We rent cameras and grip equipment to film crews, and crews keep asking for long camera moves from one compact rig. We need a hand-worked telescopic camera crane on a lifting column, with a track dolly and its track.

1. Overall length of the crane is 5.2 m fully extended, and at most 2.9 m closed with the camera head off.
2. It carries a 12 kg remote head with camera (120 N). The head has four M5 threads on a 36 mm square. Below its mounting face, the lens is 390 mm down, the centre of mass about 300 mm and the lowest point 590 mm. We also need 3/8-16 and 1/4-20 camera threads at the mount.
3. Lens height runs from 0.3 m to at least 3.2 m above a level floor. Pan is unlimited, and the head stays upright as the arm tilts.
4. One operator extends the arm by hand during a take, without rebalancing. The crane has no power supply.
5. Pan, tilt and extension each have adjustable drag. The tilt lock holds 150 N m.
6. Working height adjusts by at least 200 mm with the crane rigged, with under 60 N of hand force. It stays put when released, and is safe with the crane on or off.
7. The crane lifts off at an 80 mm Euro mount.
8. The dolly carries a standing operator (1,000 N), passes an 850 mm doorway and has a 150 mm tripod bowl.
9. The track is 620 mm gauge, with at least 2.2 m of straight and a right-angle bend that the dolly runs through.
10. Units work in rain and dust and are handled roughly by changing crews. Play from wear must be taken up without dismantling the arm.
11. Total mass, with track and weights, is at most 250 kg.
12. We need 150 units a year.

**Design reasoning**

**Three tubes and a moving counterweight**

Going from 2.9 m to 5.2 m takes at least 2.3 m of stroke. A single sliding tube would need that plus about 0.55 m of overlap, so 2.85 m of tube before any nose or tail. It can't close to 2.9 m. I use two sliding tubes of 1,280 mm stroke each, 2,560 mm together, inside a fixed outer tube.

A fixed tail weight fails at once: the 12 kg head alone shifts the balance by 12 × 9.81 × 2.56 = 301 N m. The counterweight has to travel. The middle tube moves as far as the weight carriage and the inner tube twice as far, so the carriage must weigh as much as the middle tube plus twice everything on the inner one. I estimate 9 kg for the middle tube and 9 kg for the inner tube with nose, so 9 + 2 × (9 + 12) = 51 kg. Three 20 mm steel plates and a 10 mm plate a side bring the carriage to about 49 kg, for a head of 10.7 kg. Two 1.05 kg plates, kept on the tail, go across for the full 12 kg.

The same ratio cancels the pull of gravity along a tilted arm, so the carriage doesn't run away. The belt still carries 51 × 9.81 × sin 43° = 341 N. A 20 mm AT5 belt with steel cords runs over two 24-tooth pulleys. Its upper run holds the carriage, its lower run the middle tube's tail. The inner tube follows by ropes over sheaves on the middle tube, two ropes out and two back. The 2.5 mm ropes bend over only 36 mm, a ratio of 14, so I treat them as wearing parts.

**Rolling, and taking up the wear**

Fully out, the head hangs 3.16 m ahead of the outer mouth. With the tubes' own weight that makes about 595 N m there. The overlap to the tail guides is 566 mm, so the mouth carries about 1.3 kN and the tail about 1 kN. Plain plastic pads at a friction of 0.15 would add 350 N of drag in this stage alone. The vertical loads therefore go onto steel rollers at the mouths and cam followers at the tails. Acetal pads and pegs do the sideways guiding.

The tubes are 96 × 116, 76 × 96 and 56 × 78 mm in 6061-T6. The middle one sees 595,000 / 30,700 = 19 N/mm² and the inner one about 21, against about 240 at yield, so stiffness matters, not strength. With each tube taken as built in at its mouth, the payload bends the middle and inner tubes by about 16 mm at the nose.

Extrusions vary and rental units wear, so every pair of guides adjusts. The lower followers sit in eccentric bushes and the top rollers on eccentric axles, each with 1 mm of throw. Screws set the pads and pegs. With the arm closed, holes in the walls line up with the bushes. Only the tail cover comes off.

**Keeping the head upright**

A parallel linkage would have to telescope by 2.56 m with the arm. I let the head hang from two ball bearings instead, 55° each way, and damp it with friction discs under two knobs. Holding 12 kg at 55° takes 118 × 0.38 × sin 55° = 37 N m. With two faces a side at about 20 mm radius and a mean friction of 0.35 for cork and laminate, each knob must press with 1.3 kN. The price is that a freely hanging head swings when the arm starts or stops sharply, so the crew must set the drag.

**Tilt, pan and column**

The tilt lock must hold when the head comes off a closed arm: 12 × 9.81 × 1.185 = 139 N m, inside the 150. The brake pinches a stainless sector 170 mm below the axis. With two faces at a friction of 0.3 it needs 150 / (2 × 0.3 × 0.17) = 1.5 kN, within reach of an M16 screw and a hand lever. An index bolt locks the arm level for rigging, when nose and weights come off too. Rubber and polyurethane buffers end the travel at 43° up and 25° down.

At full reach a lost head leaves 12 × 9.81 × 3.745 = 441 N m on the column. The pan spindle, 40 mm with a 22 mm bore, sees 441,000 / 5,700 = 77 N/mm², or 110 with the nose gone too, against about 300 at yield. The arm's hub turns round it on two 32008 taper roller bearings.

For the column I weigh a gas spring against a screw. A spring that lifts the rigged 1,300 N pushes up just as hard once the crane is off. A Tr16 × 2 screw stores nothing, and its 2.4° lead locks itself. At a thread friction of 0.13 it takes 1,300 N × 7.5 mm × tan 10.1° = 1.7 N m, or 43 N on the 40 mm crank before gearbox losses. The full 240 mm takes 120 turns, which is slow, so the shaft's end takes a power driver's 8 mm socket. One M8 screw in a clamp ring frees the crane at its Euro spigot.

**Getting round the bend**

Four swivelling bogies carry eight wheels each in a 90° vee. On the 2,720 mm bend the rails sit 5 mm further apart at the king pins than on the straight, so the left bogies float 6 mm each way. Within a bogie the middle wheels stand 2 mm off the line of the end ones on the inner rail. Unless the polyurethane tyres give by 1.5 mm, four of a bogie's eight wheels carry it there, so their load and wear are to be worked out.

**Making 150 a year**

Arm tubes, beams and bogie bars are extrusions, cut and drilled in jigs. Rollers, shafts and hubs are turned. Weights, brake disc and sector are laser cut. Cheeks and collar plates are milled from plate. Castings would need the same bearing seats bored afterwards, plus patterns. Most of the aluminium is anodised, the track's rails are stainless and the steel weights are zinc plated. Bearings, followers, profile rails, belt, ropes, screw, gearbox and levers are bought. No cable runs along the arm, since the head carries its own batteries.

Assembly goes upward: track, dolly, column, pan, then the outer tube between its cheeks. The sliding tubes go in from the front with their ropes laid in, then the outer mouth closes round them. Carriage, tail plates, belt, nose, head and weights follow. Rope nuts and the belt's tension screw stay in reach for service.

**Against the brief**

- Length: closed 2.70 m with the tail brake's lever, met. Extended 5.21 m from the head plate to the tail without that lever, met. The nose tube is 357 mm long for this; 70 mm less would leave 5.14 m. With a 12 kg head the trim weights end up almost at the tail end of their rails, so the balance is to be checked.
- Payload of 12 kg: tubes and pan spindle are strong enough by calculation for standing loads. The screwed and clamped joints, sag and bounce are to be tested. The M5 pattern and both camera threads are in the mount plate.
- Lens height: 3.35 m at the top, and 0.3 m at the bottom beside the track, met. The nose-up stop stands at 43° because at 50°, with the buffers pressed in, the column would have to be about 80 mm above its lowest, or the tail could meet the rails and trap a hand or foot. At 43°, with the column at its lowest and the buffers pressed in, the tail still comes within about 20 mm of the rails and can strike their end stops, which stand 149 mm high, so hands and feet must stay out from under it. Telling crews so is no safeguard: a guard or a lower stop there is still needed. The nose-down buffer stands on a post and stops the arm at 25°. There the upright head of a closed arm stays 1,013 − 290 = 723 mm from the column's axis, and the deck's corners reach 643 mm. At 40° the head would come within 525 mm. With the column at its top, a closed arm at 25° has the lens 0.28 m up and the camera about 75 mm off the floor. A safe nose-down end is missed all the same. With the arm out, the column low or the rails underneath, which stand 90 mm high, the camera touches down before the buffer is reached, and a head that swings inward can meet the deck. Either can trap a hand or foot, so a guard against that is to be worked out. Both stops must also clear the fold-out legs described below.
- Endless pan: met, nothing stops it. Upright head: not shown, since 4 N m of drag can hold it 5° off plumb. A setting that also calms the swing noted above is to be found by test.
- One operator, no rebalancing: met by the mass ratio, if the estimates hold. Each kilogram wrong on the inner tube shifts the balance by 25 N m, so both tubes must be weighed and the plates matched. Reaching 0.5 m/s at the carriage in a second takes about 72 N, because the inner tube moves at double speed. To be tested.
- Drag on all three motions: met, with a screw brake on each. The 150 N m lock: met by calculation, friction to be tested, also in the wet.
- Height: 240 mm, self-locking, met. The 43 N effort is to be tested with losses.
- Euro mount of 80 mm and bowl of 150 mm: met.
- Dolly: 770 mm wide, met. The operator's 1,000 N is to be load tested.
- Track: 620 mm gauge, 2.44 m of straight and two 45° curves, met. Running through the bend to be tested.
- Weather and wear: adjustment met on the tubes. The carriage's runners have no adjuster, so their wear life has to be calculated. Plain steel would rust in rain, so the carriage's profile rails and their runners are bought in stainless steel. The cam followers and ball bearings are still plain steel and must become sealed stainless ones. Sealing, rust on those rails, and rough handling, to be tested.
- Mass: 225 to 245 kg before the legs are added, estimated; to be weighed. Only 5 to 25 kg is left for them, so the limit isn't shown to hold.
- 150 a year: open until machining hours and suppliers' capacity are known.

The gravest weakness is that the dolly only rests on its rails. With the head gone at full reach across the track, 441 N m works against roughly 500 N m of restoring weight. Without the nose as well, it tips. So the arm is closed, levelled and bolted, and the column clamped, before head, nose or weights go on or off. A crew can forget that, so safe standing is missed. The deck needs fold-out legs at its corners, set before the crane goes on, their feet just off the floor and 0.6 m from the centre line: 500 / 0.31 × 0.6 = 968 N m, against (12 + 5) × 9.81 × 3.745 = 625 N m with the head and the nose of about 5 kg both gone. The tilt brake holds only 150 N m of that, so whether the legs and the pan spindle also stand the blow of the arm swinging onto its stop is to be tested. Their hinges, locks and feet are to be worked out, folded they must pass the 850 mm doorway, and their mass must fit under the 250 kg. The model that follows has neither these legs nor a guard against being trapped by the head or the tail, and it can't be released without both.

design.py (build123d, millimetres) builds the pieces and their assembly, and ends with product, the parts list, where each made piece names the folder of its shop programs. Its other words: bodies: what moves as one, the first standing still; joins: how the copies of a body hold; joints: a tree, each at 0 in the pose drawn; stops: copies that meet at the end of a range; couples: gears, screws, belts and cables; cables: drawn only; order: each copy with the way it comes from, and how far; show: about six seconds of the product at work; carries: the load of its use; yearly: how many are made in a year; spec: the ratings, loads, sizes and flows of such a product; drives: what moves each axis; tools: tool points with their payload; unit: two parts of one bought reducer or screw. Part 1 of 5:

FILE: design.py
"""Telescopic camera crane, 5.2 m, on a lifting column, a platform dolly and tubular track."""
import math
from functools import cache

from build123d import *


# ---------------------------------------------------------------- fasteners and fits
PITCH = {3: 0.5, 4: 0.7, 5: 0.8, 6: 1, 6.35: 1.27, 8: 1.25, 9.525: 1.5875, 10: 1.25, 12: 1.75, 16: 2}  # M10 is the cam followers' fine thread
CLEAR = {3: 3.4, 4: 4.5, 5: 5.5, 6: 6.6, 8: 9, 9.525: 10, 12: 13.5, 16: 17.5}
COUNTERBORE = {3: 6.5, 4: 7.5, 5: 9.5, 6: 11, 8: 15}
CAP_HEAD = {3: 5.5, 4: 7, 5: 8.5, 6: 10, 8: 13}
BUTTON_HEAD = {3: 5.7, 4: 7.6, 5: 9.5, 6: 10.5, 8: 14}
BEARINGS = {"6900": (10, 13.8, 22, 6), "6000": (10, 15.1, 26, 8), "6001": (12, 17.1, 28, 8), "6005": (25, 32, 47, 12), "32008": (40, 52, 68, 19)}  # bore, inner ring, outside, width
PRESS, SLIP, RUNNING, LEAD = 0.04, 0.1, 0.2, 0.5  # interference, play of a spigot, play of a key or between faces that turn, lead-in chamfer
SEAT_FIT, JOURNAL_FIT = 0.02, 0.01  # interference of a pressed bearing: N7 in its housing, m5 on its shaft
CAMERA_SCREW, SMALL_CAMERA_SCREW = 9.525, 6.35  # 3/8-16 and 1/4-20 UNC camera threads
BUFFER_D, BUFFER_H, BUFFER_STUD = 30, 40, 12
NUTS = {"ISO4032": {4: (7, 3.2), 12: (18, 10.8), 16: (24, 14.8)}, "ISO4035": {8: (13, 4), 12: (18, 6)}}  # across flats, height
RIVET_NUTS = {4: (6.1, 8, 1), 6: (9.1, 11, 3)}  # hole, length as set, grams

# ---------------------------------------------------------------- track
GAUGE = 620  # film track standard, between rail centres
STRAIGHT, CURVE_R, CURVE_ANGLE, JOINT_Y = 2440, 2720, 45, 985
RAIL_D, RAIL_WALL = 32, 3
BEAM_W, BEAM_H, BEAM_WALL, BEAM_Z, BEAM_SHORT = 30, 50, 3, 8, 16
RAIL_Z = BEAM_Z + BEAM_H + RAIL_D / 2
TIE_W, TIE_H, TIE_WALL, TIE_Z, TIE_HALF, TIE_END, TIE_PIVOT, TIES = 40, 20, 3, 14, 272, 90, 255, 4
TIE_PINS = (-190, 0, 190)
FOOT_L, FOOT_POST, FOOT_TOP, FOOT_TONGUE, FOOT_SCREW_Y, FOOT_SCREW_Z = 50, 16, 42, 75, 16, 30
SLEEVE_D, TIE_PIN_D = 10, 10  # crush sleeves in the beams, and the ties' pivots
RAIL_SCREWS = (0.08, 0.38, 0.62, 0.92)  # shares of a rail's length
END_STOP_Y, END_STOP_W, END_STOP_Z, END_BOLT_Y, END_BUFFER_Z = (-3, BEAM_SHORT - 0.2), 50, (-60, 75), 9, 55
END_POST_L, END_STUD_L, TOMMY_D = 138, 25, 6.5  # the outer bogie trails the inner one by so much in a curve

# ---------------------------------------------------------------- dolly
DECK_W, DECK_L, DECK_T, DECK_Z = 770, 1030, 25, 195
HEX_PITCH, HEX_ROW, HEX_AF, HEX_DEPTH, HEX_ROWS, HEX_COLUMNS = 35.5, 31, 29, 2, 15, 10
BOWL_AT, COVER_AT, SOCKETS_AT = (0, -368), (283, 0), [(-324, 0), (0, 455)]
BOWL_D, BOWL_BODY, BOWL_DEPTH, LID_D, LID_T, LID_SCREW_R, LID_SCREWS = 150, 158, 58, 186, 4, 86, 6  # 150 mm tripod bowl
SOCKET_D, SOCKET_BODY, SOCKET_SCREW_R = 76, 36, 29
HAND_SLOT, HAND_SLOT_AT, MID_SLOT, MID_SLOT_X = (130, 36), (114, 478), (130, 38), 92
LASH_D, LASH_AT = 24, [(202, 494), (367, 205)]
ADAPTER_R, EDGE_SCREW_X = 70, -280  # three M8 round the column, and an M6 in the front edge, for accessories
UNDER_DEPTH, UNDER_R = 17, 20  # pockets under the deck
UNDER_QUARTER, UNDER_SINGLE = [(20, 340, 110, 260), (115, 265, 280, 440)], [(-95, 95, 280, 400), (-270, -135, -90, 90)]
BOGIE_Y, BOGIE_L, BOGIE_W, BOGIE_FACE, BOGIE_LOW, BOGIE_TOP, BOGIE_FLOAT = 340, 280, 60, 28, 31, 76, 12
WHEEL_D, WHEEL_W, WHEEL_PITCH, WHEEL_HUB = 60, 30, 72, 34
WHEEL_APEX = (WHEEL_D + RAIL_D) / 2 * math.sqrt(2)  # where the axles of a pair cross, over the rail's centre
KING_D, KING_L, THRUST_D = 16, 30, 56
THRUST_T = DECK_Z - DECK_T - RAIL_Z - BOGIE_TOP

# ---------------------------------------------------------------- column, heights from the deck
EURO_D = 80  # Euro mount spigot
COLUMN_TURN, COLLAR_TURN = 38, -50
FOOT_SPIGOT, FOOT_NECK, FOOT_LIP, FOOT_RING, FOOT_TOP_Z, FOOT_BOLT_R = 12, (94, 18), (104, 21), (128, 38), 68, 32
COLUMN_D, COLUMN_BORE, COLUMN_END_D, COLUMN_TOP = 106, 97, 105, 503
COLUMN_FLAT, COLUMN_FLAT_W, COLUMN_FLAT_Z = 55, 56, (50, 390)
SLITS, SLIT_W, PLUG_FIT, CLAMP_FIT = 8, 3, 0.06, 0.04  # of the two collets; the play that a plug and a clamp ring have until the screw is tight
HEAD_D, HEAD_T, HEAD_PLUG, COLLET_D, COLLET_GRIP, COLLET_SLIT = 108, 14, 35, 96, 12, 37
COLLAR_NUT, COLLAR_D, COLLAR_T, COLLAR_LUG, COLLAR_LUG_R, COLLAR_BOLT_R, COLLAR_SLIT = 30, 126, 25, 16, 86, 74, 4
RING_LUG, RING_NUT, RING_BOLT, RING_EAR = 14, 20, 6, 9  # the clamp rings' lugs, how far their screw lies outside the ring, and the metal beyond it
LIFT_D, LIFT_LOW, LIFT_TOP, LIFT_DOWN, LIFT_UP, GUIDE_T, GUIDE_SPIGOT = 88, 110, 639, 30, 210, 12, 11
LIFT_BORE, SOCKET_RING, SOCKET_SLIT = 79.4, (100, 16), 45  # the bore as drawn from the die; the Euro socket's clamp, and its slit
CRANK_Z, CRANK_PLATE_T, CRANK_BOSS, CRANK_R, CRANK_W, CRANK_T, CRANK_POSE, CRANK_KNOB = 340, 8, (38, 17), 40, 24, 10, 118, (20, 30)
PLATE_SCREWS = [(-21, 33), (21, 33), (0, -39)]
CRANK_SHAFT_D, CRANK_BUSH, DRIVE_HEX, DRIVE_IN, DRIVE_OUT = 10, (12, 15), 8, 9, 6  # the shaft's hexagons lie so deep in the gearbox and stand so far out of the crank
GEARBOX, GEARBOX_SHAFT, GEARBOX_SCREW, GEARBOX_SUNK, KEY_W = 36, 13, 12, 12, 16  # bevel gearbox, and the plate's key that carries it
JACK_D, JACK_LEAD, JACK_NUT, JACK_FLANGE, JACK_NUT_R, JACK_NUT_Z, JACK_ROOM = 16, 2, (28, 35), (48, 12), 19, 74, 58  # lead screw Tr16 x 2 and its flanged nut
JACK_JOURNAL, JACK_PILOT, JACK_BASE, JACK_BASE_R, JACK_FLOOR, JACK_LOCKNUT = 12, (36, 17), (54, 10), 22, 22, 7  # fixed bearing unit FK12

# ---------------------------------------------------------------- fulcrum, heights from the tilt axis
TILT_Z, PAN_POSE, TILT_POSE, HEAD_POSE = 1170, 49, 3.2, 2
BASE_Z, BASE_SPIGOT, HUB_D = DECK_Z + LIFT_TOP - TILT_Z, 60, 136
DISC_D, DISC_T, DISC_TOP = 198, 3, -320
SPINDLE_FLANGE, SPINDLE_BOLT_R, SEAL_BORE, SEAL_T, PAN_LOW, PAN_HIGH, NUT_T = 88, 35, 50, 8, -300, -245, 11
HUB_NECK, HUB_TOP, HUB_BOLT_R, PAN_CAP_R, NUT_ROOM = 96, -215, 57, 41, 71  # with room for the locknut's socket
HUB_FLAT = HUB_D / 2 - 6
BOX_L, BOX_LOW, BOX_TOP = 160, -273, -205
TILT_DOWN, FRONT_BUFFER_X, TILT_POST_L, TILT_STUD_L = 25, 149, 37, 22  # nose-down stop: its angle, its buffer's place under the tube, and the post that the buffer stands on
TILT_UP, TILT_OVERRUN, REAR_BUFFER_X, REAR_BUFFER_Y, REAR_SEAT_W = 43, 13, 285, 28, 90  # nose-up stop: its angle, and its buffers' travel and place under the tube, just inside its side walls
REAR_SCREW_AT = (11, -292)  # the seat's screws
TILT_LOCK_Z, LOCK_LUG_R, LOCK_HOLE, INDEX_PULL = -160, 16, 8.2, 8  # on the far side
CHEEK_IN, CHEEK_T, CHEEK_R, CHEEK_KNEE = 65, 15, 42, -220
CHEEK_OUT = CHEEK_IN + CHEEK_T
CHEEK_SCREWS = [(68, -260), (30, -260), (58, -231)]
CHEEK_WINDOW, CHEEK_EYE = [(9, -139), (52, -139), (44, -82), (9, -95)], [(30, -42), (34, -64), (0, -78)]
CAP_D, CAP_T, CAP_BOSS, CAP_SCREW_R = 66, 12, (36, 3), 28
SECTOR_R, SECTOR_T, SECTOR_CHORD = 180, 3, -102
BRAKE_Z, BRAKE_BLOCK, BRAKE_SCREW_X, BRAKE_SCREW_Z = -170, (74, 46, 12), 29, (-161, -191)
BRAKE_HUB_D, BRAKE_HUB_T, BRAKE_SHORT, BRAKE_LONG, TIP_D, TIP_OUT, TIP_IN, LINING_D, LINING_T = 24, 14, 25, 44, 12, 2, 8, 20, 2
BRAKE_BOSS, ANVIL_FLANGE_W, ANVIL_W, ANVIL_JAW_R, ANVIL_JAW_T = (24, 12), 72, 48, 12, 12
CALIPER_W, CALIPER_Y, CALIPER_BACK, CALIPER_TOP, CALIPER_LOW = 60, 86, 112, -296, -335
LEVER_L, LEVER_ROD, GRIP_D, GRIP_L = 95, 75, 18, 35
LEVER_STUD, LEVER_PULL, LEVER_SOCKET, BRAKE_NECK = 10, 3, 4, (13, 4)

# ---------------------------------------------------------------- arm: x toward the tail, from the tilt axis
AXIS_Z, STROKE, OVERRUN = -29, 1280, 15  # the overrun is the buffers' travel
GUIDE_PLAY, ECCENTRIC = 0.3, 1  # the play to which each pair of guides is set, and the throw of their eccentrics
OUTER, MIDDLE, INNER = (96, 116, 4, 4), (76, 96, 3, 4), (56, 78, 2.5, 2.5)  # width, height, top and bottom wall, side wall
OUTER_END, MIDDLE_END, INNER_END, INNER_FRONT = 1315, 1240, 1145, -736
OUTER_TOP, OUTER_LOW, OUTER_SIDE = AXIS_Z + OUTER[1] / 2, AXIS_Z - OUTER[1] / 2, OUTER[0] / 2
PLATE_T = 12
PLATE_OUT = OUTER_SIDE + PLATE_T
SADDLE_HALF, SADDLE_LOW, SADDLE_BOLTS, SADDLE_SCREWS = 85, -117, [(32, -109), (72, -109), (59, -97)], [(58, -72), (24, -36)]
TRUNNION_D, TRUNNION_HEAD = 32, (38, 3)
# a mouth: its tube, the tube that slides in it, centre, length, top, load roller, lower screws
OUTER_MOUTH = dict(tube=OUTER, slides=MIDDLE, x=-586, length=50, top=50, roller=44, low=-52)
MIDDLE_MOUTH = dict(tube=MIDDLE, slides=INNER, x=-693, length=38, top=38, roller=34, low=-66)
TOP_ROLLER_D, TOP_AXLE_D, ROLLER_LAND, ROLLER_WAIST, NOTCH_TOP, NOTCH_LOW = 16, 10, 14, 14, 8, 5
AXLE_PIN_D, AXLE_SET_L, AXLE_LOCK_L, AXLE_THREAD = 5, 8, 6, 8  # shoulders of the screws that turn and lock a top axle
ROLLER_FLOAT = 0.75  # of each load roller bearing, either way in its seat, for the extrusion's width
ROLLER_CAP_AF, ROLLER_CAP_T, ROLLER_CAP_R = 34, 3, 14.5
SIDE_PAD_D, SIDE_PAD_Z, COVER_W, COVER_H, COVER_T, COVER_SCREW = 20, -8, 38, 40, 2, 15
PAD_BOSS, PAD_ROOM, PAD_SCREW_L = (26, 7), 1.5, 14  # the far pads' adjusters, and how far a pad or peg can go back
STOP_BLOCK = (30, 20, 4)
STAY_X = -668
PLUG_L, PLUG_PLAY, PLUG_LEAD, FLANGE_T, PLUG_SCREW_Z = 25, 0.2, 1, 6, 24
FOLLOWER_D, FOLLOWER_W, FOLLOWER_STUD, FOLLOWER_PLAIN = 26, 12, 23, 11  # cam follower CF10-1
FOLLOWER_X, FOLLOWER_STAGGER, BUSH_D, BUSH_SCREW_L, WEB_ROOM, WEB_DROP = 20, 17, 15, 8, 14.6, 3
PEG_D, PEG_IN, PEG_X, PEG_Z, PEG_SCREW_L, KEY_HOLE_D, KEY_HOLE_X = 15, 20, (15, 32), -23, 16, 6.5, (1100, 0)  # with the key's holes in the outer and the middle tube
MIDDLE_WEB, INNER_WEB = 66, 52
BUSH_KEY_D, INNER_LOCK_Y, INNER_LOCK_RISE = 8.5, 15, 4  # holes for the key that turns a bush; the inner bushes' set screws point up past the tail sheave's axle
ROPE_D, ROPE_Y, SHEAVE_D, SHEAVE_W, SHEAVE_HUB = 2.5, 5, 36, 20, 22
SHEAVE_X, SHEAVE_Z, SHEAVE_BOX, SHEAVE_BOX_W, SHEAVE_BOX_TOP = -643, 31, (-674, -614), 46, 54
TAIL_SHEAVE_X, TAIL_SHEAVE_Z, ROPE_GROOVE = 1290, -62, 1.8
ROPE_STUD, ROPE_THREAD, ROPE_PROUD, ROPE_STOP, ROPE_WALL, ROPE_SLOT = (4.8, 22), 36, 8, (5, 8), 8, 3  # swaged ends and what holds them; each stud has 20 of take-up
ANCHOR_X, ANCHOR_L, ANCHOR_W, ANCHOR_TOP, ANCHOR_FACE, ANCHOR_Y = -547, 64, 50, 56, -511, 9
KEEL_FRONT, KEEL_REAR, KEEL_W, KEEL_LOW, KEEL_TOP, KEEL_FACE, KEEL_ROPE_Z = -640, -535, 36, -112, -79.5, -632, -83.5
BELT_W, BELT_BACK, BELT_PITCH, BELT_TOOTH, PULLEY_TEETH, PULLEY_R, PULLEY_Z = 20, 1.5, 5, 1.2, 24, 18.5, 40  # AT5
TOOTH_TIP, TOOTH_FLANK, TOOTH_PLAY = 2.5, 25, 0.1  # AT5 tooth: 2.5 at the tip, 50 degrees between its flanks
IDLER_X, TAIL_PULLEY_X, PULLEY_W, PULLEY_FLANGE, DRUM_D, DRUM_Y = -350, 1350, 24, 42, 40, 25
IDLER_BOX, IDLER_BOX_W, IDLER_BOX_TOP, FORK_W, FORK_L = (-440, -321), 70, 82, 42, 55
IDLER_PANELS, IDLER_PANEL_TOP, IDLER_PANEL_DEPTH = [(-418, -400), (-396, -367)], 56, 1.5
CLAMP_L, CLAMP_W, CLAMP_T, CLAMP_SCREW = 35, 40, 4, (11, 15)
GUIDE_Y, GUIDE_FROM, GUIDE_L, GUIDE_PITCH, RUNNER_X, RUNNER_HOLES, RUNNER_TOP = 27, -320, 1520, 40, (-35, 50), 25, 16  # MGN15H
CARRIAGE_X, BRIDGE_HALF, HANGER_L, HANGER_Z, HANGER_SCREWS = -233, 113, 150, (-30, 95), (-60, -25, 25, 60)
BRIDGE_Z = OUTER_TOP + RUNNER_TOP
CARRIAGE_LOCK, LOCK_BLOCK, LOCK_BLOCK_Z, LOCK_SCREW = (40, 57), (40, 18), (9, 43), (13, 16)  # on the far side
WEIGHT_W, WEIGHT_UP, WEIGHT_DOWN, WEIGHT_T, HALF_DOWN, HALF_T, STUD_Z, WEIGHTS = 170, 120, 130, 20, 15, 10, 27, 3
WEIGHT_KEY, WEIGHT_KEY_UP, WEIGHT_NUT_D, WEIGHT_NUT_T, THIN_T, STUD_L = (40, 8, 78), 50, 55, 16, 6, 120
TAIL_FRONT, TAIL_REAR, TAIL_TOP, TAIL_LOW, TAIL_SLANT, TAIL_STUD_X, TAIL_COVER_T = 1207, 1379, 66, -91, 12, 1252, 2
TAIL_SCREWS, TAIL_WALL_X, TAIL_WALL_Z, TAIL_TOP_SCREWS = [(1226, 16), (1238, -41), (1282, 16), (1275, -13), (1238, -74)], 1221, 49, (1240, 1290, 1340, 1355)
TAIL_BOSS_T, POST_D, POST_Y, POST_Z = 4, 20, 29, 55
TAIL_FLOAT = 0.5  # the tail shaft's bearings slide in H7 seats, and have so much room to each seat's floor
TAIL_ANVIL, TAIL_ANVIL_LOW, ANVIL_SCREW_L, CLOSING_Y, CLOSING_Z, CLOSING_ROOM = (1323, 1337, 1362), (-30, -6), 35, 19, -13, 38  # the anvil and the closing buffers
TAIL_ANVIL_SCREWS = [(1330, -15), (1339, 12)]
TAIL_COVER_R, TAIL_COVER_FRONT, TAIL_COVER_UP, TAIL_COVER_LOW, TAIL_COVER_SCREWS = 3, 1247, 158, 1262, (25, 145)
HANDLE_D, HANDLE_WALL, HANDLE_Y, HANDLE_Z, HANDLE_BEND, HANDLE_REAR, HANDLE_IN = 25, 3, 255, -52, 50, 1305, 72
HANDLE_BASE, HANDLE_BOSS, HANDLE_SCREW = (48, 50, 8), (36, 52), (16, 17)
TRIM_D, TRIM_L, TRIM_BORE, TRIM_KEY, TRIM_SCREW, TRIM_X, TRIM_GROOVE = 76, 125, 25.4, 23, 40, 1192, (14, 8)
FAR_TRIM_X = -78  # the far rail's trim weight, where it levels the arm

# ---------------------------------------------------------------- nose and gimbal
SOCKET_L, TONGUE_FLANGE, TONGUE, JOINT_SCREW, JOINT_KNOB = 24, 8, (34, 54, 42), 12, 14
NOSE_REAR, NOSE_FRONT, HUB_X, HUB_Z = INNER_FRONT - SOCKET_L - TONGUE_FLANGE, -1125, -1185, -145
NOSE_BAR, NOSE_BAR_H, NOSE_HANGER_T, NOSE_HANGER_HALF, NOSE_HANGER_R, NOSE_SCREW_STEP = 45, 18, 10, 50, 38, 40
YOKE_IN, YOKE_R, YOKE_HALF, YOKE_SCREW, SWING, SWING_PIN_R, SWING_PIN_D, SWING_PIN_L = 57, 42, 49, 40, 55, 33, 8, 30
YOKE_OUT = YOKE_IN + PLATE_T
MOUNT_TOP, MOUNT_T, MOUNT_HALF, MOUNT_SCREW = -68, 14, 81, 18
DRAG_D, DRAG_T, DRAG_WASHER_T, KNOB_D, KNOB_T, KNOB_BOSS, KNOB_RECESS, KNOB_FLUTES, AXLE_END = 56, 2, 4, 70, 21, (34, 3), 5, 6, 92
KNOB_HUB, NOSE_AXLE_D, NOSE_FLOAT = (54, 3.5), 16, 1  # the knob's hub holds its lobes off the swing pin; a nose bearing floats either way in its seat
GIMBAL_TOP, GIMBAL_JOINT, ROLL_X, LENS_X, LENS_Z, CRADLE_Y, CAMERA_LOW = MOUNT_TOP - MOUNT_T, -208, 226, -38, -474, 152, -600

X, Y, Z = Vector(1, 0, 0), Vector(0, 1, 0), Vector(0, 0, 1)
CUT = Mode.SUBTRACT
SIDES = (-1, 1)


# ================================================================ features
def face_of(corners, bevel=False):
    """A face through corners (x, y); a third number rounds that corner, or chamfers it."""
    points = [Vector(*c[:2]) for c in corners]
    path = []
    for k, (here, corner) in enumerate(zip(points, corners)):
        if bevel and len(corner) > 2:
            path += [here + (other - here).normalized() * corner[2] for other in (points[k - 1], points[(k + 1) % len(points)])]
        else:
            path.append(here)
    turning = sum(a.X * b.Y - b.X * a.Y for a, b in zip(path, path[1:] + path[:1]))
    face = Face(Wire.make_polygon(path if turning > 0 else path[::-1]))
    for here, corner in zip(points, corners):
        if not bevel and len(corner) > 2:
            face = face.fillet_2d(corner[2], [face.vertices().sort_by_distance(here)[0]])
    return face


def contour(corners, mode=Mode.ADD):
    """Adds an outline to the open sketch."""
    add(face_of(corners), mode=mode)


def symmetric(half):
    """An outline from its right half."""
    return half + [(-c[0], *c[1:]) for c in half[::-1] if c[0]]


def tangent(point, radius):
    """Where a line from a point below touches the right side of a circle round the origin."""
    angle = math.atan2(point[1], point[0]) + math.acos(radius / math.hypot(*point))
    return radius * math.cos(angle), radius * math.sin(angle)


def spun(corners):
    return Solid.revolve(Plane.XZ * face_of(corners, bevel=True), 360, Axis.Z)


def turned(corners, at=Location(), mode=Mode.ADD):
    """Revolves a profile of (radius, height) or (radius, height, chamfer) into the open part."""
    add(at * spun(corners), mode=mode)


def block(xs, ys, zs, mode=Mode.ADD, r=0, along=Axis.Z):
    """A box between the given faces, its edges along one axis rounded."""
    box = Solid.make_box(*(abs(b - a) for a, b in (xs, ys, zs)), Plane((min(xs), min(ys), min(zs))))
    add(box.fillet(r, box.edges().filter_by(along)) if r else box, mode=mode)


def rod(start, end, d, mode=Mode.ADD):
    start, end = Vector(start), Vector(end)
    add(Solid.make_cylinder(d / 2, (end - start).length, Plane(start, z_dir=end - start)), mode=mode)


def span(size, centre=0):
    return centre - size / 2, centre + size / 2


def facing(way, points):
    """Places of holes and screws: on the surface, with z pointing out of it."""
    return [Location(Plane(origin=p, z_dir=way)) for p in points]


def flanks(y, points, sides=SIDES):
    """Places at (x, z) on the near and the far side."""
    return [at for s in sides for at in facing(s * Y, [(x, s * y, z) for x, z in points])]


def circle(r, count, z=0, start=0, centre=(0, 0)):
    turns = [math.radians(start + 360 * k / count) for k in range(count)]
    return [(centre[0] + r * math.cos(a), centre[1] + r * math.sin(a), z) for a in turns]


def radial(r, z, angles):
    return [Rot(0, 0, a) * facing(Y, [(0, r, z)])[0] for a in angles]


def pairs(points):
    return [(s * x, z) for x, z in points for s in SIDES]


def sunk(places, depth):
    return [at * Pos(0, 0, -depth) for at in places]


def within(frames, places):
    return [frame * at for frame in (frames if isinstance(frames, list) else [frames]) for at in places]


def hole(places, corners):
    tool = spun([(0, 0), *corners, (0, corners[-1][1])] if corners[-1][0] else [(0, 0), *corners])
    add([at * tool for at in places], mode=CUT)


def bore(places, d, depth, lead=0):
    hole(places, ([(d / 2 + lead, 0), (d / 2, -lead)] if lead else [(d / 2, 0)]) + [(d / 2, -depth)])


def clearance(places, m, depth, counterbore=0, countersink=False):
    r, head = CLEAR[m] / 2, COUNTERBORE.get(m, 0) / 2
    if counterbore:
        hole(places, [(head, 0), (head, -counterbore), (r, -counterbore), (r, -depth)])
    else:
        bore(places, 2 * r, depth, 1.12 * m - r if countersink else 0)


def tapped(places, m, depth):
    """A blind thread, with the drilled hole and its point beyond."""
    core, drilled = round(m - PITCH[m] + 0.001, 1) / 2, depth + 2 * PITCH[m]
    hole(places, [(m / 2, 0), (m / 2, -depth), (core, -depth), (core, -drilled), (0, -drilled - core * math.tan(math.radians(20)))])


def threaded(places, m, depth):
    """A thread right through a wall."""
    bore(places, m, depth)


def box_section(width, height, wall, side_wall, centre):
    with Locations(centre):
        RectangleRounded(width, height, wall)
        Rectangle(width - 2 * side_wall, height - 2 * wall, mode=CUT)


def hex_socket(top, m, depth):
    corners = [p[:2] for p in circle(0.46 * m, 6)]
    add(Solid.extrude(Pos(0, 0, top) * face_of(corners), (0, 0, -depth)), mode=CUT)


ALONG_Y, ALONG_X = Rot(-90, 0, 0), Rot(0, 90, 0)  # a turned piece's z laid along y, or along x
NEAR, FAR, FLIP = Location(), Rot(0, 0, 180), Rot(180, 0, 0)


# ================================================================ track
def station(radius, share):
    """On the floor under a line that starts at the origin along y, and runs straight (radius 0) or curves to the right."""
    if not radius:
        return Pos(0, share * STRAIGHT, 0)
    return Pos(radius, 0, 0) * Rot(0, 0, -share * CURVE_ANGLE) * Pos(-radius, 0, 0)


def run_length(radius):
    return radius * math.radians(CURVE_ANGLE) if radius else STRAIGHT


def tie_shares(radius):
    end = TIE_END / run_length(CURVE_R if radius else 0)
    return [end + (1 - 2 * end) * k / (TIES - 1) for k in range(TIES)]


OUTER_R, INNER_R = CURVE_R + GAUGE / 2, CURVE_R - GAUGE / 2
FOOT_SCREWS = facing(X, [(BEAM_W / 2, s * FOOT_SCREW_Y, FOOT_SCREW_Z) for s in SIDES])


def run(radius, start, end, sketch):
    """Carries a section along a rail, from one share of its length to another."""
    section = station(radius, start) * sketch.faces()[0]
    if radius:
        revolve(section, Axis((radius, 0, 0), (0, 0, -1)), (end - start) * CURVE_ANGLE)
    else:
        extrude(section, (end - start) * STRAIGHT, dir=Y)


def rail_screws(radius, z):
    return [station(radius, share) * facing(-Z, [(0, 0, z)])[0] for share in RAIL_SCREWS]


def rail(radius):
    with BuildPart() as p:
        with BuildSketch(Plane.XZ, mode=Mode.PRIVATE) as section:
            with Locations(Pos(0, RAIL_Z) * Rot(0, 0, 90)):
                Circle(RAIL_D / 2)
                Circle(RAIL_D / 2 - RAIL_WALL, mode=CUT)
        run(radius, 0, 1, section.sketch)
        bore(rail_screws(radius, RAIL_Z - RAIL_D / 2 - 1), RIVET_NUTS[6][0], RAIL_WALL + 4)
        end = station(radius, 1 - END_BOLT_Y / run_length(radius) if radius else END_BOLT_Y / STRAIGHT)
        for s in SIDES:  # for an end stop's bolt
            clearance(within(end, facing(s * X, [(s * (RAIL_D / 2 + 1), 0, RAIL_Z)])), 6, RAIL_WALL + 3)
    return p.part


def beam(radius, outside=NEAR):
    short = BEAM_SHORT / run_length(radius)
    with BuildPart() as p:
        with BuildSketch(Plane.XZ, mode=Mode.PRIVATE) as section:
            box_section(BEAM_W, BEAM_H, BEAM_WALL, BEAM_WALL, (0, BEAM_Z + BEAM_H / 2))
        run(radius, short, 1 - short, section.sketch)
        feet = sunk(within([station(radius, share) * outside for share in tie_shares(radius)], FOOT_SCREWS), -1)
        clearance(rail_screws(radius, BEAM_Z), 6, BEAM_H)
        bore(rail_screws(radius, BEAM_Z), COUNTERBORE[6], BEAM_H / 2)  # lets the screw's head through
        clearance(feet, 6, BEAM_W + 2)
        bore(feet, SLEEVE_D + 0.2, BEAM_W / 2)
    return p.part


@cache
def make_straight_rail():
    return rail(0)


@cache
def make_outer_curve_rail():
    return rail(OUTER_R)


@cache
def make_inner_curve_rail():
    return rail(INNER_R)


@cache
def make_straight_beam():
    return beam(0)


@cache
def make_outer_curve_beam():
    return beam(OUTER_R, FAR)


@cache
def make_inner_curve_beam():
    return beam(INNER_R)


FOOT_SECTION = [(BEAM_W / 2, 0), (BEAM_W / 2, BEAM_Z), (-BEAM_W / 2, BEAM_Z), (-BEAM_W / 2, FOOT_TOP), (-BEAM_W / 2 - FOOT_POST, FOOT_TOP), (-BEAM_W / 2 - FOOT_POST, TIE_Z), (-FOOT_TONGUE, TIE_Z), (-FOOT_TONGUE, 0)]


@cache
def make_tie_foot():
    """Stands under a beam, takes its two screws, and carries a tie's end."""
    with BuildPart() as p:
        with BuildSketch(Plane.XZ):
            contour(FOOT_SECTION)
        extrude(amount=FOOT_L / 2, both=True)
        threaded(sunk(FOOT_SCREWS, BEAM_W), 6, FOOT_POST)
        threaded(facing(Z, [(TIE_PIVOT - GAUGE / 2, 0, TIE_Z)]), 8, TIE_Z)
    return p.part


TIE_SCREWS = facing(Z, [(s * TIE_PIVOT, 0, TIE_Z + TIE_H) for s in SIDES])
TIE_STUDS = facing(Z, [(x, 0, TIE_Z + TIE_H) for x in TIE_PINS])


def tie(studs):
    with BuildPart() as p:
        with BuildSketch(Plane.YZ):
            box_section(TIE_W, TIE_H, TIE_WALL, TIE_WALL, (0, TIE_Z + TIE_H / 2))
        extrude(amount=TIE_HALF, both=True)
        bore(TIE_SCREWS, TIE_PIN_D + 0.2, TIE_H)
        if studs:
            bore(TIE_STUDS, RIVET_NUTS[6][0], TIE_WALL)
    return p.part


@cache
def make_tie():
    return tie(False)


@cache
def make_end_tie():
    return tie(True)


@cache
def make_rail_cone():
    """Bonded into one rail's end, it centres the next rail."""
    r = RAIL_D / 2 - RAIL_WALL - 0.2
    with BuildPart() as p:
        turned([(0, -25), (r, -25, LEAD), (r, 12), (r - 4, 30), (0, 30)])
    return p.part


END_BOLT = facing(X, [(END_STOP_W / 2, END_BOLT_Y, 0)])
END_BUFFER = facing(Y, [(0, END_STOP_Y[1], END_BUFFER_Z)])


@cache
def make_end_stop():
    """Caps a rail's end and is bolted through it. Its heel bears on the beam when a bogie meets the buffer."""
    with BuildPart() as p:
        block(span(END_STOP_W), END_STOP_Y, END_STOP_Z, r=12, along=Axis.Y)
        bore(facing(Y, [(0, END_STOP_Y[1], 0)]), RAIL_D + 0.4, END_STOP_Y[1], LEAD)
        clearance(END_BOLT, 6, END_STOP_W / 2)
        threaded(END_BOLT, 6, END_STOP_W)
        tapped(END_BUFFER, 8, BUFFER_STUD + 1)
    return p.part


@cache
def make_end_post():
    """Holds the outer curve's buffer out, so that both bogies land together."""
    with BuildPart() as p:
        add(tapped_bar(BUFFER_D, END_POST_L, 8, BUFFER_STUD + 4))
        bore(facing(X, [(BUFFER_D / 2, 0, 0)]), TOMMY_D, BUFFER_D)
    return p.part


# ================================================================ dolly
def quarters(x, y):
    return [(a * x, b * y) for a in SIDES for b in SIDES]


def lid_screws(centre=(0, 0), z=0):
    return facing(Z, circle(LID_SCREW_R, LID_SCREWS, z, 30, centre))


def socket_screws(centre=(0, 0), z=0):
    return facing(Z, circle(SOCKET_SCREW_R, 3, z, 90, centre))


KING_AT = quarters(GAUGE / 2, BOGIE_Y)
KING_FLOOR = DECK_T + THRUST_T - KING_L + 0.2
FOOT_BOLTS = circle(FOOT_BOLT_R, 4, start=COLUMN_TURN + 45)
EDGE_SCREW = facing(-Y, [(EDGE_SCREW_X, -DECK_L / 2, -DECK_T / 2)])


def hexagons():
    """Centres of the tread's pockets; they keep clear of every opening."""
    rounds = [(BOWL_AT, LID_D), (COVER_AT, LID_D), ((0, 0), FOOT_RING[0]), *((at, SOCKET_D) for at in SOCKETS_AT), *((at, 30 + BOGIE_FLOAT * (at[0] < 0)) for at in KING_AT)]
    rounds += [(at, LASH_D) for xy in LASH_AT for at in quarters(*xy)]
    rounds += [((x + t * (HAND_SLOT[0] - HAND_SLOT[1]) / 8, y), HAND_SLOT[1]) for x, y in quarters(*HAND_SLOT_AT) for t in range(-4, 5)]
    rounds += [((s * MID_SLOT_X, t * (MID_SLOT[0] - MID_SLOT[1]) / 8), MID_SLOT[1]) for s in SIDES for t in range(-4, 5)]
    grid = [((k + row % 2 / 2) * HEX_PITCH, row * HEX_ROW) for row in range(-HEX_ROWS, HEX_ROWS + 1) for k in range(-HEX_COLUMNS, HEX_COLUMNS + 1 - row % 2)]
    return [at for at in grid if all(math.dist(at, centre) > d / 2 + HEX_AF / 2 + 5 for centre, d in rounds)]


def deck_plate():
    """The deck before its tread is cut."""
    with BuildPart() as p:
        with BuildSketch():
            RectangleRounded(DECK_W, DECK_L, 4)
            with Locations(*quarters(*HAND_SLOT_AT)):
                SlotOverall(*HAND_SLOT, mode=CUT)
            with Locations((-MID_SLOT_X, 0), (MID_SLOT_X, 0)):
                SlotOverall(*MID_SLOT, rotation=90, mode=CUT)
            with Locations(*(at for xy in LASH_AT for at in quarters(*xy))):
                Circle(LASH_D / 2, mode=CUT)
        extrude(amount=-DECK_T)
        for centres, flange, body in (([BOWL_AT, COVER_AT], LID_D, BOWL_BODY), (SOCKETS_AT, SOCKET_D, SOCKET_BODY)):
            bore(facing(Z, centres), flange + 0.4, LID_T)
            bore(facing(Z, centres), body + 0.4, DECK_T)
        for centre in (BOWL_AT, COVER_AT):
            tapped(lid_screws(centre, -LID_T), 5, 11)
        for centre in SOCKETS_AT:
            tapped(socket_screws(centre, -LID_T), 5, 11)
        bore(facing(Z, [(0, 0)]), EURO_D, FOOT_SPIGOT + 0.5, LEAD)
        clearance(facing(Z, FOOT_BOLTS), 8, DECK_T)
        tapped(facing(Z, circle(ADAPTER_R, 3, start=-90)), 8, 16)
        tapped(EDGE_SCREW, 6, 14)
        for x, y in KING_AT:  # the left bogies float sideways in curves
            for width, depth in ((CLEAR[KING_D] - 0.5, DECK_T), (26, KING_FLOOR)):
                with BuildSketch(), Locations((x, y)):
                    SlotOverall(width + BOGIE_FLOAT, width) if x < 0 else Circle(width / 2)
                extrude(amount=-depth, mode=CUT)
        under = [((a * x0, a * x1), (b * y0, b * y1)) for x0, x1, y0, y1 in UNDER_QUARTER for a, b in quarters(1, 1)]
        for xs, ys in under + [(r[:2], r[2:]) for r in UNDER_SINGLE]:
            block(xs, ys, (-DECK_T, UNDER_DEPTH - DECK_T), CUT, UNDER_R)
    return p.part


@cache
def make_deck():
    plate = deck_plate()
    with BuildPart() as p:
        with BuildSketch(Plane.XY.offset(1)):
            RegularPolygon(HEX_AF / 2, 6, major_radius=False, rotation=30)
        pocket = extrude(amount=-HEX_DEPTH - 1, mode=Mode.PRIVATE).solid()
        add(plate)
        add([Pos(at) * pocket for at in hexagons()], mode=CUT, clean=False)
    return p.part


@cache
def make_bowl():
    with BuildPart() as p:
        turned([(32, 0), (LID_D / 2, 0, LEAD), (LID_D / 2, -LID_T), (BOWL_BODY / 2, -LID_T), (BOWL_BODY / 2, -DECK_T), (46, -BOWL_DEPTH), (32, -BOWL_DEPTH)])
        with Locations((0, 0, 14)):
            Sphere(BOWL_D / 2, mode=CUT)
        clearance(lid_screws(), 5, LID_T, countersink=True)
    return p.part


@cache
def make_deck_cover():
    """Closes the second bowl seat."""
    with BuildPart() as p:
        with BuildSketch():
            Circle(LID_D / 2)
        extrude(amount=-LID_T)
        clearance(lid_screws(), 5, LID_T, countersink=True)
    return p.part


@cache
def make_deck_socket():
    """Takes a seat post or a push bar."""
    with BuildPart() as p:
        turned([(10, 0), (SOCKET_D / 2, 0, LEAD), (SOCKET_D / 2, -LID_T), (SOCKET_BODY / 2, -LID_T), (SOCKET_BODY / 2, -DECK_T, LEAD), (10, -DECK_T)])
        clearance(socket_screws(), 5, LID_T, countersink=True)
    return p.part


AXLES = [Pos(0, (k - 1.5) * WHEEL_PITCH, WHEEL_APEX) * Rot(0, s * 135, 0) * Pos(0, 0, BOGIE_FACE) for s in SIDES for k in range(4)]
BOGIE_CORNER = WHEEL_APEX - BOGIE_FACE * math.sqrt(2)
BOGIE_SECTION = symmetric([(BOGIE_LOW - BOGIE_CORNER, BOGIE_LOW), (BOGIE_W / 2, BOGIE_CORNER + BOGIE_W / 2), (BOGIE_W / 2, BOGIE_TOP)])


@cache
def make_bogie_bar():
    """Origin on the rail's centre line."""
    with BuildPart() as p:
        with BuildSketch(Plane.XZ):
            contour(BOGIE_SECTION)
        extrude(amount=BOGIE_L / 2, both=True)
        tapped(AXLES, 8, 18)
        tapped(facing(Z, [(0, 0, BOGIE_TOP)]), 12, 22)
    return p.part


@cache
def make_thrust_pad():
    with BuildPart() as p:
        turned([(KING_D / 2 + 0.1, 0, LEAD), (THRUST_D / 2, 0, 1), (THRUST_D / 2, THRUST_T, 1), (KING_D / 2 + 0.1, THRUST_T, LEAD)])
    return p.part


# ================================================================ column
PAN_BORE, _, PAN_SEAT, PAN_WIDTH = BEARINGS["32008"]
PLUG_R, HEAD_SCREW_SUNK = (COLUMN_BORE - PLUG_FIT) / 2, 0.6
HEAD_SCREWS = radial(COLUMN_D / 2, COLUMN_TOP - HEAD_PLUG / 2, [s * angle for angle in (25, 80, 135) for s in SIDES])
COLLAR_Z = COLUMN_TOP + HEAD_T
COLLET_TOP = COLLAR_Z + COLLAR_T
COLLAR_BOLT = facing(X, [(COLLAR_SLIT / 2 + COLLAR_LUG, -COLLAR_BOLT_R, COLLAR_Z + COLLAR_T / 2)])
COLLAR_SET = radial(COLLAR_D / 2, COLLAR_Z + (COLLAR_T - COLLET_GRIP) / 2, [0])
FOOT_CLAMP = dict(grips=COLUMN_END_D, d=FOOT_RING[0], zs=(FOOT_NECK[1], FOOT_RING[1]))
SOCKET_CLAMP = dict(grips=LIFT_D, d=SOCKET_RING[0], zs=(LIFT_TOP - SOCKET_RING[1], LIFT_TOP))
PLATE_PLACES = flanks(COLUMN_FLAT + CRANK_PLATE_T, [(x, CRANK_Z + z) for x, z in PLATE_SCREWS], [-1])
GUIDE_SCREWS = radial(LIFT_D / 2, LIFT_LOW + 6, (0, 110, -110))
LIFT_SOCKETS = [(LIFT_LOW, LIFT_LOW + GUIDE_SPIGOT + 2), (LIFT_TOP - BASE_SPIGOT - 2, LIFT_TOP)]
JACK_BASE_SCREWS = facing(Z, circle(JACK_BASE_R, 4, JACK_FLOOR + JACK_BASE[1]))
JACK_NUT_SCREWS = facing(-Z, circle(JACK_NUT_R, 3, JACK_NUT_Z))
JACK_SLEEVE = (JACK_FLOOR - JACK_PILOT[1] - 2, JACK_FLOOR + JACK_BASE[1] + 2)
BOSS_FACE = COLUMN_FLAT + CRANK_BOSS[1]
CRANK_FACE = BOSS_FACE + RUNNING + CRANK_T
GEARBOX_PLACE = flanks(BOSS_FACE, [(0, CRANK_Z + GEARBOX_SCREW)], [-1])
CRANK_SET = facing(-X, [(-CRANK_W / 2, 0, CRANK_FACE - CRANK_T / 2)])


def slits(low, high):
    """Parts a tube's end into a collet's fingers."""
    cut = Solid.make_box(SLIT_W, COLUMN_D, high - low, Plane((-SLIT_W / 2, COLUMN_D / 4, low)))
    add([Rot(0, 0, 360 * (k + 0.5) / SLITS) * cut for k in range(SLITS)], mode=CUT)


def key_outline(play=0, below=0, above=0):
    """The crank plate's key, seen from the front; with play and travel, a slot for it."""
    with BuildSketch(Plane.XZ, mode=Mode.PRIVATE) as outline:
        with Locations((0, CRANK_Z + (GEARBOX_SCREW + above - below) / 2)):
            SlotOverall(GEARBOX_SCREW + KEY_W + below + above, KEY_W + play, rotation=90)
    return outline.sketch


def hexagon(across_flats, low, high, mode=Mode.ADD):
    """A prism along z, with a flat toward x."""
    corners = [p[:2] for p in circle(across_flats / math.sqrt(3), 6, start=30)]
    add(Solid.extrude(Pos(0, 0, low) * face_of(corners), (0, 0, high - low)), mode=mode)


@cache
def make_column_foot():
    """A Euro spigot below and a plug for the column tube above. The lead screw's bearing stands in it."""
    (neck_d, neck), (lip_d, lip), spigot, pilot = FOOT_NECK, FOOT_LIP, (EURO_D - SLIP) / 2, JACK_PILOT[0] / 2
    with BuildPart() as p:
        turned([(pilot, -FOOT_SPIGOT), (spigot, -FOOT_SPIGOT, 1), (spigot, 0), (neck_d / 2, 0), (neck_d / 2, neck), (lip_d / 2, neck, LEAD), (lip_d / 2, lip),
                (PLUG_R, lip), (PLUG_R, FOOT_TOP_Z, 1), (JACK_ROOM / 2, FOOT_TOP_Z, LEAD), (JACK_ROOM / 2, JACK_FLOOR), (pilot, JACK_FLOOR, LEAD)])
        tapped(facing(-Z, circle(FOOT_BOLT_R, 4, -FOOT_SPIGOT, 45)), 8, 20)
        tapped(sunk(JACK_BASE_SCREWS, JACK_BASE[1]), 4, 11)
    return p.part


def column_blank():
    """The extrusion, with its flat turned off at both ends."""
    low, high = COLUMN_FLAT_Z
    with BuildPart() as p:
        with BuildSketch(Plane.XY.offset(low)):
            Circle(COLUMN_D / 2)
            contour(symmetric([(COLUMN_FLAT_W / 2, 0), (COLUMN_FLAT_W / 2, -COLUMN_FLAT, 2)]))
            Circle(COLUMN_BORE / 2, mode=CUT)
        extrude(amount=high - low)
        add([sleeve(COLUMN_BORE, COLUMN_END_D, FOOT_LIP[1], low), sleeve(COLUMN_BORE, COLUMN_D, high, COLUMN_TOP)])
    return p.part


@cache
def make_column_tube():
    """Its lower end is slit for the foot clamp."""
    with BuildPart() as p:
        add(column_blank())
        slits(FOOT_LIP[1], COLUMN_FLAT_Z[0])
        bore(HEAD_SCREWS, CLEAR[4], 8, 1.12 * 4 + HEAD_SCREW_SUNK - CLEAR[4] / 2)
        threaded(sunk(PLATE_PLACES, CRANK_PLATE_T), 5, 15)
        extrude(key_outline(SLIP, SLIP / 2, SLIP / 2), COLUMN_D, -Y, mode=CUT)
    return p.part


def ring_bolt(ring):
    return facing(X, [(COLLAR_SLIT / 2 + RING_LUG, ring["d"] / 2 + RING_BOLT, sum(ring["zs"]) / 2)])


def clamp_ring(ring):
    """Its M8 screw draws it shut across a slit at the back."""
    r, (low, high) = ring["d"] / 2, ring["zs"]
    lug, nut, ear = COLLAR_SLIT / 2 + RING_LUG, -COLLAR_SLIT / 2 - RING_NUT, r + RING_BOLT + RING_EAR
    with BuildPart() as p:
        with BuildSketch(Plane.XY.offset(low)) as outline:
            Circle(r)
            contour([(lug, 0), (lug, ear, 2), (nut, ear, 2), (nut, 0)])
            fillet(outline.vertices().filter_by(lambda v: r / 2 < v.Y < r), 3.5)
            Circle((ring["grips"] + CLAMP_FIT) / 2, mode=CUT)
            contour(symmetric([(COLLAR_SLIT / 2, 0), (COLLAR_SLIT / 2, ear)]), CUT)
        extrude(amount=high - low)
        clearance(ring_bolt(ring), 8, RING_LUG)
        threaded(sunk(ring_bolt(ring), RING_LUG + COLLAR_SLIT), 8, RING_NUT)
    return p.part


@cache
def make_foot_clamp():
    """Squeezes the column tube's fingers onto the foot."""
    return clamp_ring(FOOT_CLAMP)


@cache
def make_socket_clamp():
    """Squeezes the lift tube's slit end onto the crane's spigot. With its one screw eased, the crane lifts off."""
    return clamp_ring(SOCKET_CLAMP)


@cache
def make_column_head():
    """Guides the lift tube; the clamp collar closes its fingers on it."""
    r, neck, low = (LIFT_D + SLIP) / 2, (COLLET_D - SLIP) / 2, COLUMN_TOP - HEAD_PLUG
    with BuildPart() as p:
        turned([(r, low, LEAD), (PLUG_R, low, LEAD), (PLUG_R, COLUMN_TOP), (HEAD_D / 2, COLUMN_TOP), (HEAD_D / 2, COLLAR_Z), (neck, COLLAR_Z), (neck, COLLET_TOP, LEAD), (r, COLLET_TOP, LEAD)])
        slits(COLLET_TOP - COLLET_SLIT, COLLET_TOP)
        threaded(HEAD_SCREWS, 4, 12)
    return p.part


@cache
def make_clamp_collar():
    """Relieved below, so that it bears only on the fingers' tips. A set screw at the back keeps it on the head while it is eased."""
    lug, nut = COLLAR_SLIT / 2 + COLLAR_LUG, -COLLAR_SLIT / 2 - COLLAR_NUT
    with BuildPart() as p:
        with BuildSketch(Plane.XY.offset(COLLAR_Z)) as ring:
            Circle(COLLAR_D / 2)
            contour([(lug, 0), (lug, -COLLAR_LUG_R, 4), (nut, -COLLAR_LUG_R, 4), (nut, 0)])
            fillet(ring.vertices().filter_by(lambda v: -COLLAR_D / 2 < v.Y < -LIFT_D / 2), 6)
            Circle(COLLET_D / 2, mode=CUT)
            contour(symmetric([(COLLAR_SLIT / 2, 0), (COLLAR_SLIT / 2, -COLLAR_D)]), CUT)
        extrude(amount=COLLAR_T)
        bore(facing(-Z, [(0, 0, COLLAR_Z)]), COLLET_D + 2, COLLAR_T - COLLET_GRIP)
        threaded(COLLAR_SET, 5, (COLLAR_D - COLLET_D) / 2)
        clearance(COLLAR_BOLT, 8, COLLAR_LUG)
        threaded(facing(-X, [(nut, -COLLAR_BOLT_R, COLLAR_Z + COLLAR_T / 2)]), 8, COLLAR_NUT)
    return p.part

@cache
def make_lift_tube():
    """Its upper end is the Euro mount's socket. The crank plate's key runs in its slot, and ends the lift at the top."""
    with BuildPart() as p:
        turned([(LIFT_BORE / 2, LIFT_LOW), (LIFT_D / 2, LIFT_LOW), (LIFT_D / 2, LIFT_TOP), (LIFT_BORE / 2, LIFT_TOP)])
        for start, end in LIFT_SOCKETS:
            rod((0, 0, start), (0, 0, end), EURO_D, CUT)
        extrude(key_outline(RUNNING, LIFT_UP, LIFT_DOWN + 2), LIFT_D, -Y, mode=CUT)
        with BuildSketch(Plane.XZ), Locations((0, LIFT_TOP)):
            SlotOverall(2 * SOCKET_SLIT, COLLAR_SLIT, rotation=90)
        extrude(amount=-LIFT_D, mode=CUT)
        clearance(GUIDE_SCREWS, 4, 6, countersink=True)
    return p.part


@cache
def make_guide_plug():
    """Slides in the column tube, and carries the lift tube on the lead screw's nut. At the top of the lift it rises round the gearbox."""
    r, rim, low, top = (EURO_D - SLIP) / 2, COLUMN_BORE / 2 - 0.15, LIFT_LOW - GUIDE_T, LIFT_LOW + GUIDE_SPIGOT
    seat, floor, nut, room = JACK_NUT_Z + JACK_FLANGE[1], JACK_NUT_Z + JACK_NUT[1], JACK_NUT[0] / 2, JACK_ROOM / 2
    with BuildPart() as p:
        turned([(nut, seat, LEAD), (room - 1, seat, 1), (room - 1, low), (rim, low, 1), (rim, LIFT_LOW, 1), (r, LIFT_LOW), (r, top, 1), (room, top), (room, floor), (nut, floor)])
        threaded(sunk(GUIDE_SCREWS, LIFT_D / 2 - r), 4, 14)
        tapped(sunk(JACK_NUT_SCREWS, JACK_FLANGE[1]), 5, 15)
    return p.part


@cache
def make_crank_plate():
    """Bears the crank's shaft. The key on its back reaches through both tubes, keeps the lift from turning, and carries the gearbox."""
    with BuildPart() as p:
        with BuildSketch(Plane.XZ.offset(COLUMN_FLAT).shift_origin((0, -COLUMN_FLAT, CRANK_Z))):
            contour(symmetric([(30, 50, 5), (30, -5, 20), (13, -30, 12), (11, -53, 10)]))
        extrude(amount=CRANK_PLATE_T)
        rod((0, -COLUMN_FLAT, CRANK_Z), (0, -BOSS_FACE, CRANK_Z), CRANK_BOSS[0])
        extrude(Pos(0, -GEARBOX / 2, 0) * key_outline(), COLUMN_FLAT - GEARBOX / 2, -Y)
        clearance(PLATE_PLACES, 5, CRANK_PLATE_T)
        bore(flanks(BOSS_FACE, [(0, CRANK_Z)], [-1]), CRANK_BUSH[0], BOSS_FACE, LEAD)
        clearance(GEARBOX_PLACE, 4, BOSS_FACE, counterbore=GEARBOX_SUNK)
    return p.part


@cache
def make_crank_shaft():
    """From the column's axis outward. Its body lies captive between the gearbox and the bush; a power driver's 8 mm socket fits its outer end."""
    inner, shoulder, end = GEARBOX / 2 - DRIVE_IN, BOSS_FACE - CRANK_BUSH[1] - RUNNING, CRANK_FACE + DRIVE_OUT
    corner, body, journal = DRIVE_HEX / 2 + 0.5, CRANK_BUSH[0] / 2 - 0.25, (CRANK_SHAFT_D - 0.04) / 2
    with BuildPart() as p:
        turned([(0, inner), (corner, inner, LEAD), (corner, end, LEAD), (0, end)])
        hexagon(DRIVE_HEX - PLUG_FIT, inner, end, Mode.INTERSECT)
        turned([(0, GEARBOX / 2), (body, GEARBOX / 2), (body, shoulder), (journal, shoulder), (journal, CRANK_FACE - CRANK_T), (0, CRANK_FACE - CRANK_T)])
    return p.part


@cache
def make_crank():
    with BuildPart() as p:
        with BuildSketch(Plane.XY.offset(CRANK_FACE)), Locations((CRANK_R / 2, 0)):
            SlotCenterToCenter(CRANK_R, CRANK_W)
        extrude(amount=-CRANK_T)
        hexagon(DRIVE_HEX, CRANK_FACE - CRANK_T, CRANK_FACE, CUT)
        threaded(facing(Z, [(CRANK_R, 0, CRANK_FACE)]), 6, CRANK_T)
        threaded(CRANK_SET, 4, CRANK_W / 2)
    return p.part


# ================================================================ pan
DISC_LOW, FLANGE_TOP, PAN_NUT_Z = DISC_TOP - DISC_T, DISC_TOP + 10, PAN_HIGH + PAN_WIDTH
SPINDLE_BOLTS = facing(Z, circle(SPINDLE_BOLT_R, 6, FLANGE_TOP))
BOX_BOLTS = facing(Z, circle(HUB_BOLT_R, 4, BOX_TOP, 45))
PAN_CAP_SCREWS = facing(Z, circle(PAN_CAP_R, 3, HUB_TOP + 11, 90))
CALIPER_SCREWS = flanks(CALIPER_BACK, pairs([(20, CALIPER_TOP - 9)]), [-1])
CHEEK_BOLTS = pairs(CHEEK_SCREWS)
FRONT_BUFFER = Rot(0, -TILT_DOWN, 0) * Pos(-FRONT_BUFFER_X, 0, OUTER_LOW - BUFFER_H)
REAR_BUFFERS = [Rot(0, TILT_UP, 0) * Pos(REAR_BUFFER_X, s * REAR_BUFFER_Y, OUTER_LOW - BUFFER_H) for s in SIDES]
REAR_SEAT_SCREWS = facing(X, [(HUB_FLAT, *at) for at in pairs([REAR_SCREW_AT])])


@cache
def make_pan_base():
    """The crane's foot: a Euro spigot under the brake disc."""
    r, low = (EURO_D - PLUG_FIT) / 2, BASE_Z - BASE_SPIGOT
    with BuildPart() as p:
        turned([(PAN_BORE / 2, low, LEAD), (r, low, 1), (r, BASE_Z), (HUB_D / 2, BASE_Z, 3), (HUB_D / 2, DISC_LOW), (PAN_BORE / 2, DISC_LOW, LEAD)])
        tapped(sunk(SPINDLE_BOLTS, FLANGE_TOP - DISC_LOW), 6, 15)
    return p.part


@cache
def make_pan_disc():
    with BuildPart() as p:
        with BuildSketch(Plane.XY.offset(DISC_LOW)):
            Circle(DISC_D / 2)
            Circle(PAN_BORE / 2 + 0.2, mode=CUT)
        extrude(amount=DISC_T)
        clearance(sunk(SPINDLE_BOLTS, FLANGE_TOP - DISC_TOP), 6, DISC_T)
    return p.part


@cache
def make_pan_spindle():
    """Hollow, with a seal land, two bearing journals and an M40 x 1.5 thread."""
    r, top, pilot = PAN_BORE / 2, PAN_NUT_Z + 13, (PAN_BORE - SLIP) / 2
    with BuildPart() as p:
        turned([(11, DISC_LOW - 8), (pilot, DISC_LOW - 8, LEAD), (pilot, DISC_TOP), (SPINDLE_FLANGE / 2, DISC_TOP), (SPINDLE_FLANGE / 2, FLANGE_TOP, LEAD), (SEAL_BORE / 2, FLANGE_TOP),
                (SEAL_BORE / 2, PAN_LOW, LEAD), (r, PAN_LOW), (r, PAN_NUT_Z - 4), (r - 1.2, PAN_NUT_Z - 4), (r - 1.2, PAN_NUT_Z - 1), (r, PAN_NUT_Z - 1), (r, top, 1), (11, top)])
        clearance(SPINDLE_BOLTS, 6, FLANGE_TOP - DISC_TOP, counterbore=6)
    return p.part


@cache
def make_pan_hub():
    low, seal, seat, neck = DISC_TOP + 3, PAN_LOW - SEAL_T, (PAN_SEAT - SEAT_FIT) / 2, (HUB_NECK - SLIP) / 2
    with BuildPart() as p:
        turned([(SPINDLE_FLANGE / 2 + 2, low), (HUB_D / 2, low, 1), (HUB_D / 2, BOX_LOW, 1), (neck, BOX_LOW), (neck, HUB_TOP, 1), (NUT_ROOM / 2, HUB_TOP, LEAD), (NUT_ROOM / 2, PAN_NUT_Z), (seat, PAN_NUT_Z, LEAD),
                (seat, PAN_HIGH), (seat - 4, PAN_HIGH), (seat - 4, PAN_LOW + PAN_WIDTH), (seat, PAN_LOW + PAN_WIDTH), (seat, seal, LEAD), (SPINDLE_FLANGE / 2 + 2, seal)])
        tapped(sunk(BOX_BOLTS, BOX_TOP - BOX_LOW), 6, 14)
        tapped(sunk(PAN_CAP_SCREWS, 11), 4, 10)
        block(span(HUB_D), (-HUB_D, -HUB_FLAT), (low, BOX_LOW), CUT)  # flat for the caliper
        block((HUB_FLAT, HUB_D), span(HUB_D), (low, BOX_LOW), CUT)  # flat for the buffers' seat
        tapped(sunk(CALIPER_SCREWS, CALIPER_BACK - HUB_FLAT), 5, 11)
        tapped(REAR_SEAT_SCREWS, 8, 15)
    return p.part


@cache
def make_pan_cap():
    """Keeps dust from the upper bearing."""
    with BuildPart() as p:
        turned([(0, HUB_TOP + 6), (32, HUB_TOP + 6), (32, HUB_TOP), (HUB_NECK / 2 - 1, HUB_TOP), (HUB_NECK / 2 - 1, HUB_TOP + 11, 2), (0, HUB_TOP + 11)])
        clearance(PAN_CAP_SCREWS, 4, 11, counterbore=4)
    return p.part


@cache
def make_fulcrum_box():
    """Its bevelled rear edge lies behind the buffers' travel, and would take the tube."""
    slope = math.radians(TILT_UP) + TILT_OVERRUN / REAR_BUFFER_X
    rear = [(BOX_L / 2, (OUTER_LOW - BOX_L / 2 * math.sin(slope)) / math.cos(slope)), ((OUTER_LOW - BOX_TOP * math.cos(slope)) / math.sin(slope), BOX_TOP)]
    down, seat = math.radians(TILT_DOWN), OUTER_LOW - BUFFER_H - TILT_POST_L  # the front slope is square to the buffer's post
    front = [((BOX_TOP * math.cos(down) - seat) / math.sin(down), BOX_TOP), (-BOX_L / 2, (seat - BOX_L / 2 * math.sin(down)) / math.cos(down))]
    with BuildPart() as p:
        with BuildSketch(Plane.XZ):
            contour([(-BOX_L / 2, BOX_LOW), (BOX_L / 2, BOX_LOW), *rear, *front])
        extrude(amount=CHEEK_IN, both=True)

        bore(facing(-Z, [(0, 0, BOX_LOW)]), HUB_NECK, BOX_TOP - BOX_LOW, LEAD)
        clearance(BOX_BOLTS, 6, BOX_TOP - BOX_LOW, counterbore=20)
        tapped(flanks(CHEEK_IN, CHEEK_BOLTS), 6, 13)
        tapped(sunk([FRONT_BUFFER], TILT_POST_L), 8, BUFFER_STUD + 1)
    return p.part


@cache
def make_tilt_post():
    """Holds the nose-down buffer up to the tube, so that an upright head stops short of the dolly."""
    with BuildPart() as p:
        add(tapped_bar(BUFFER_D, TILT_POST_L, 8, BUFFER_STUD + 1))
        bore(facing(X, [(BUFFER_D / 2, 0, 0)]), TOMMY_D, BUFFER_D)
    return p.part
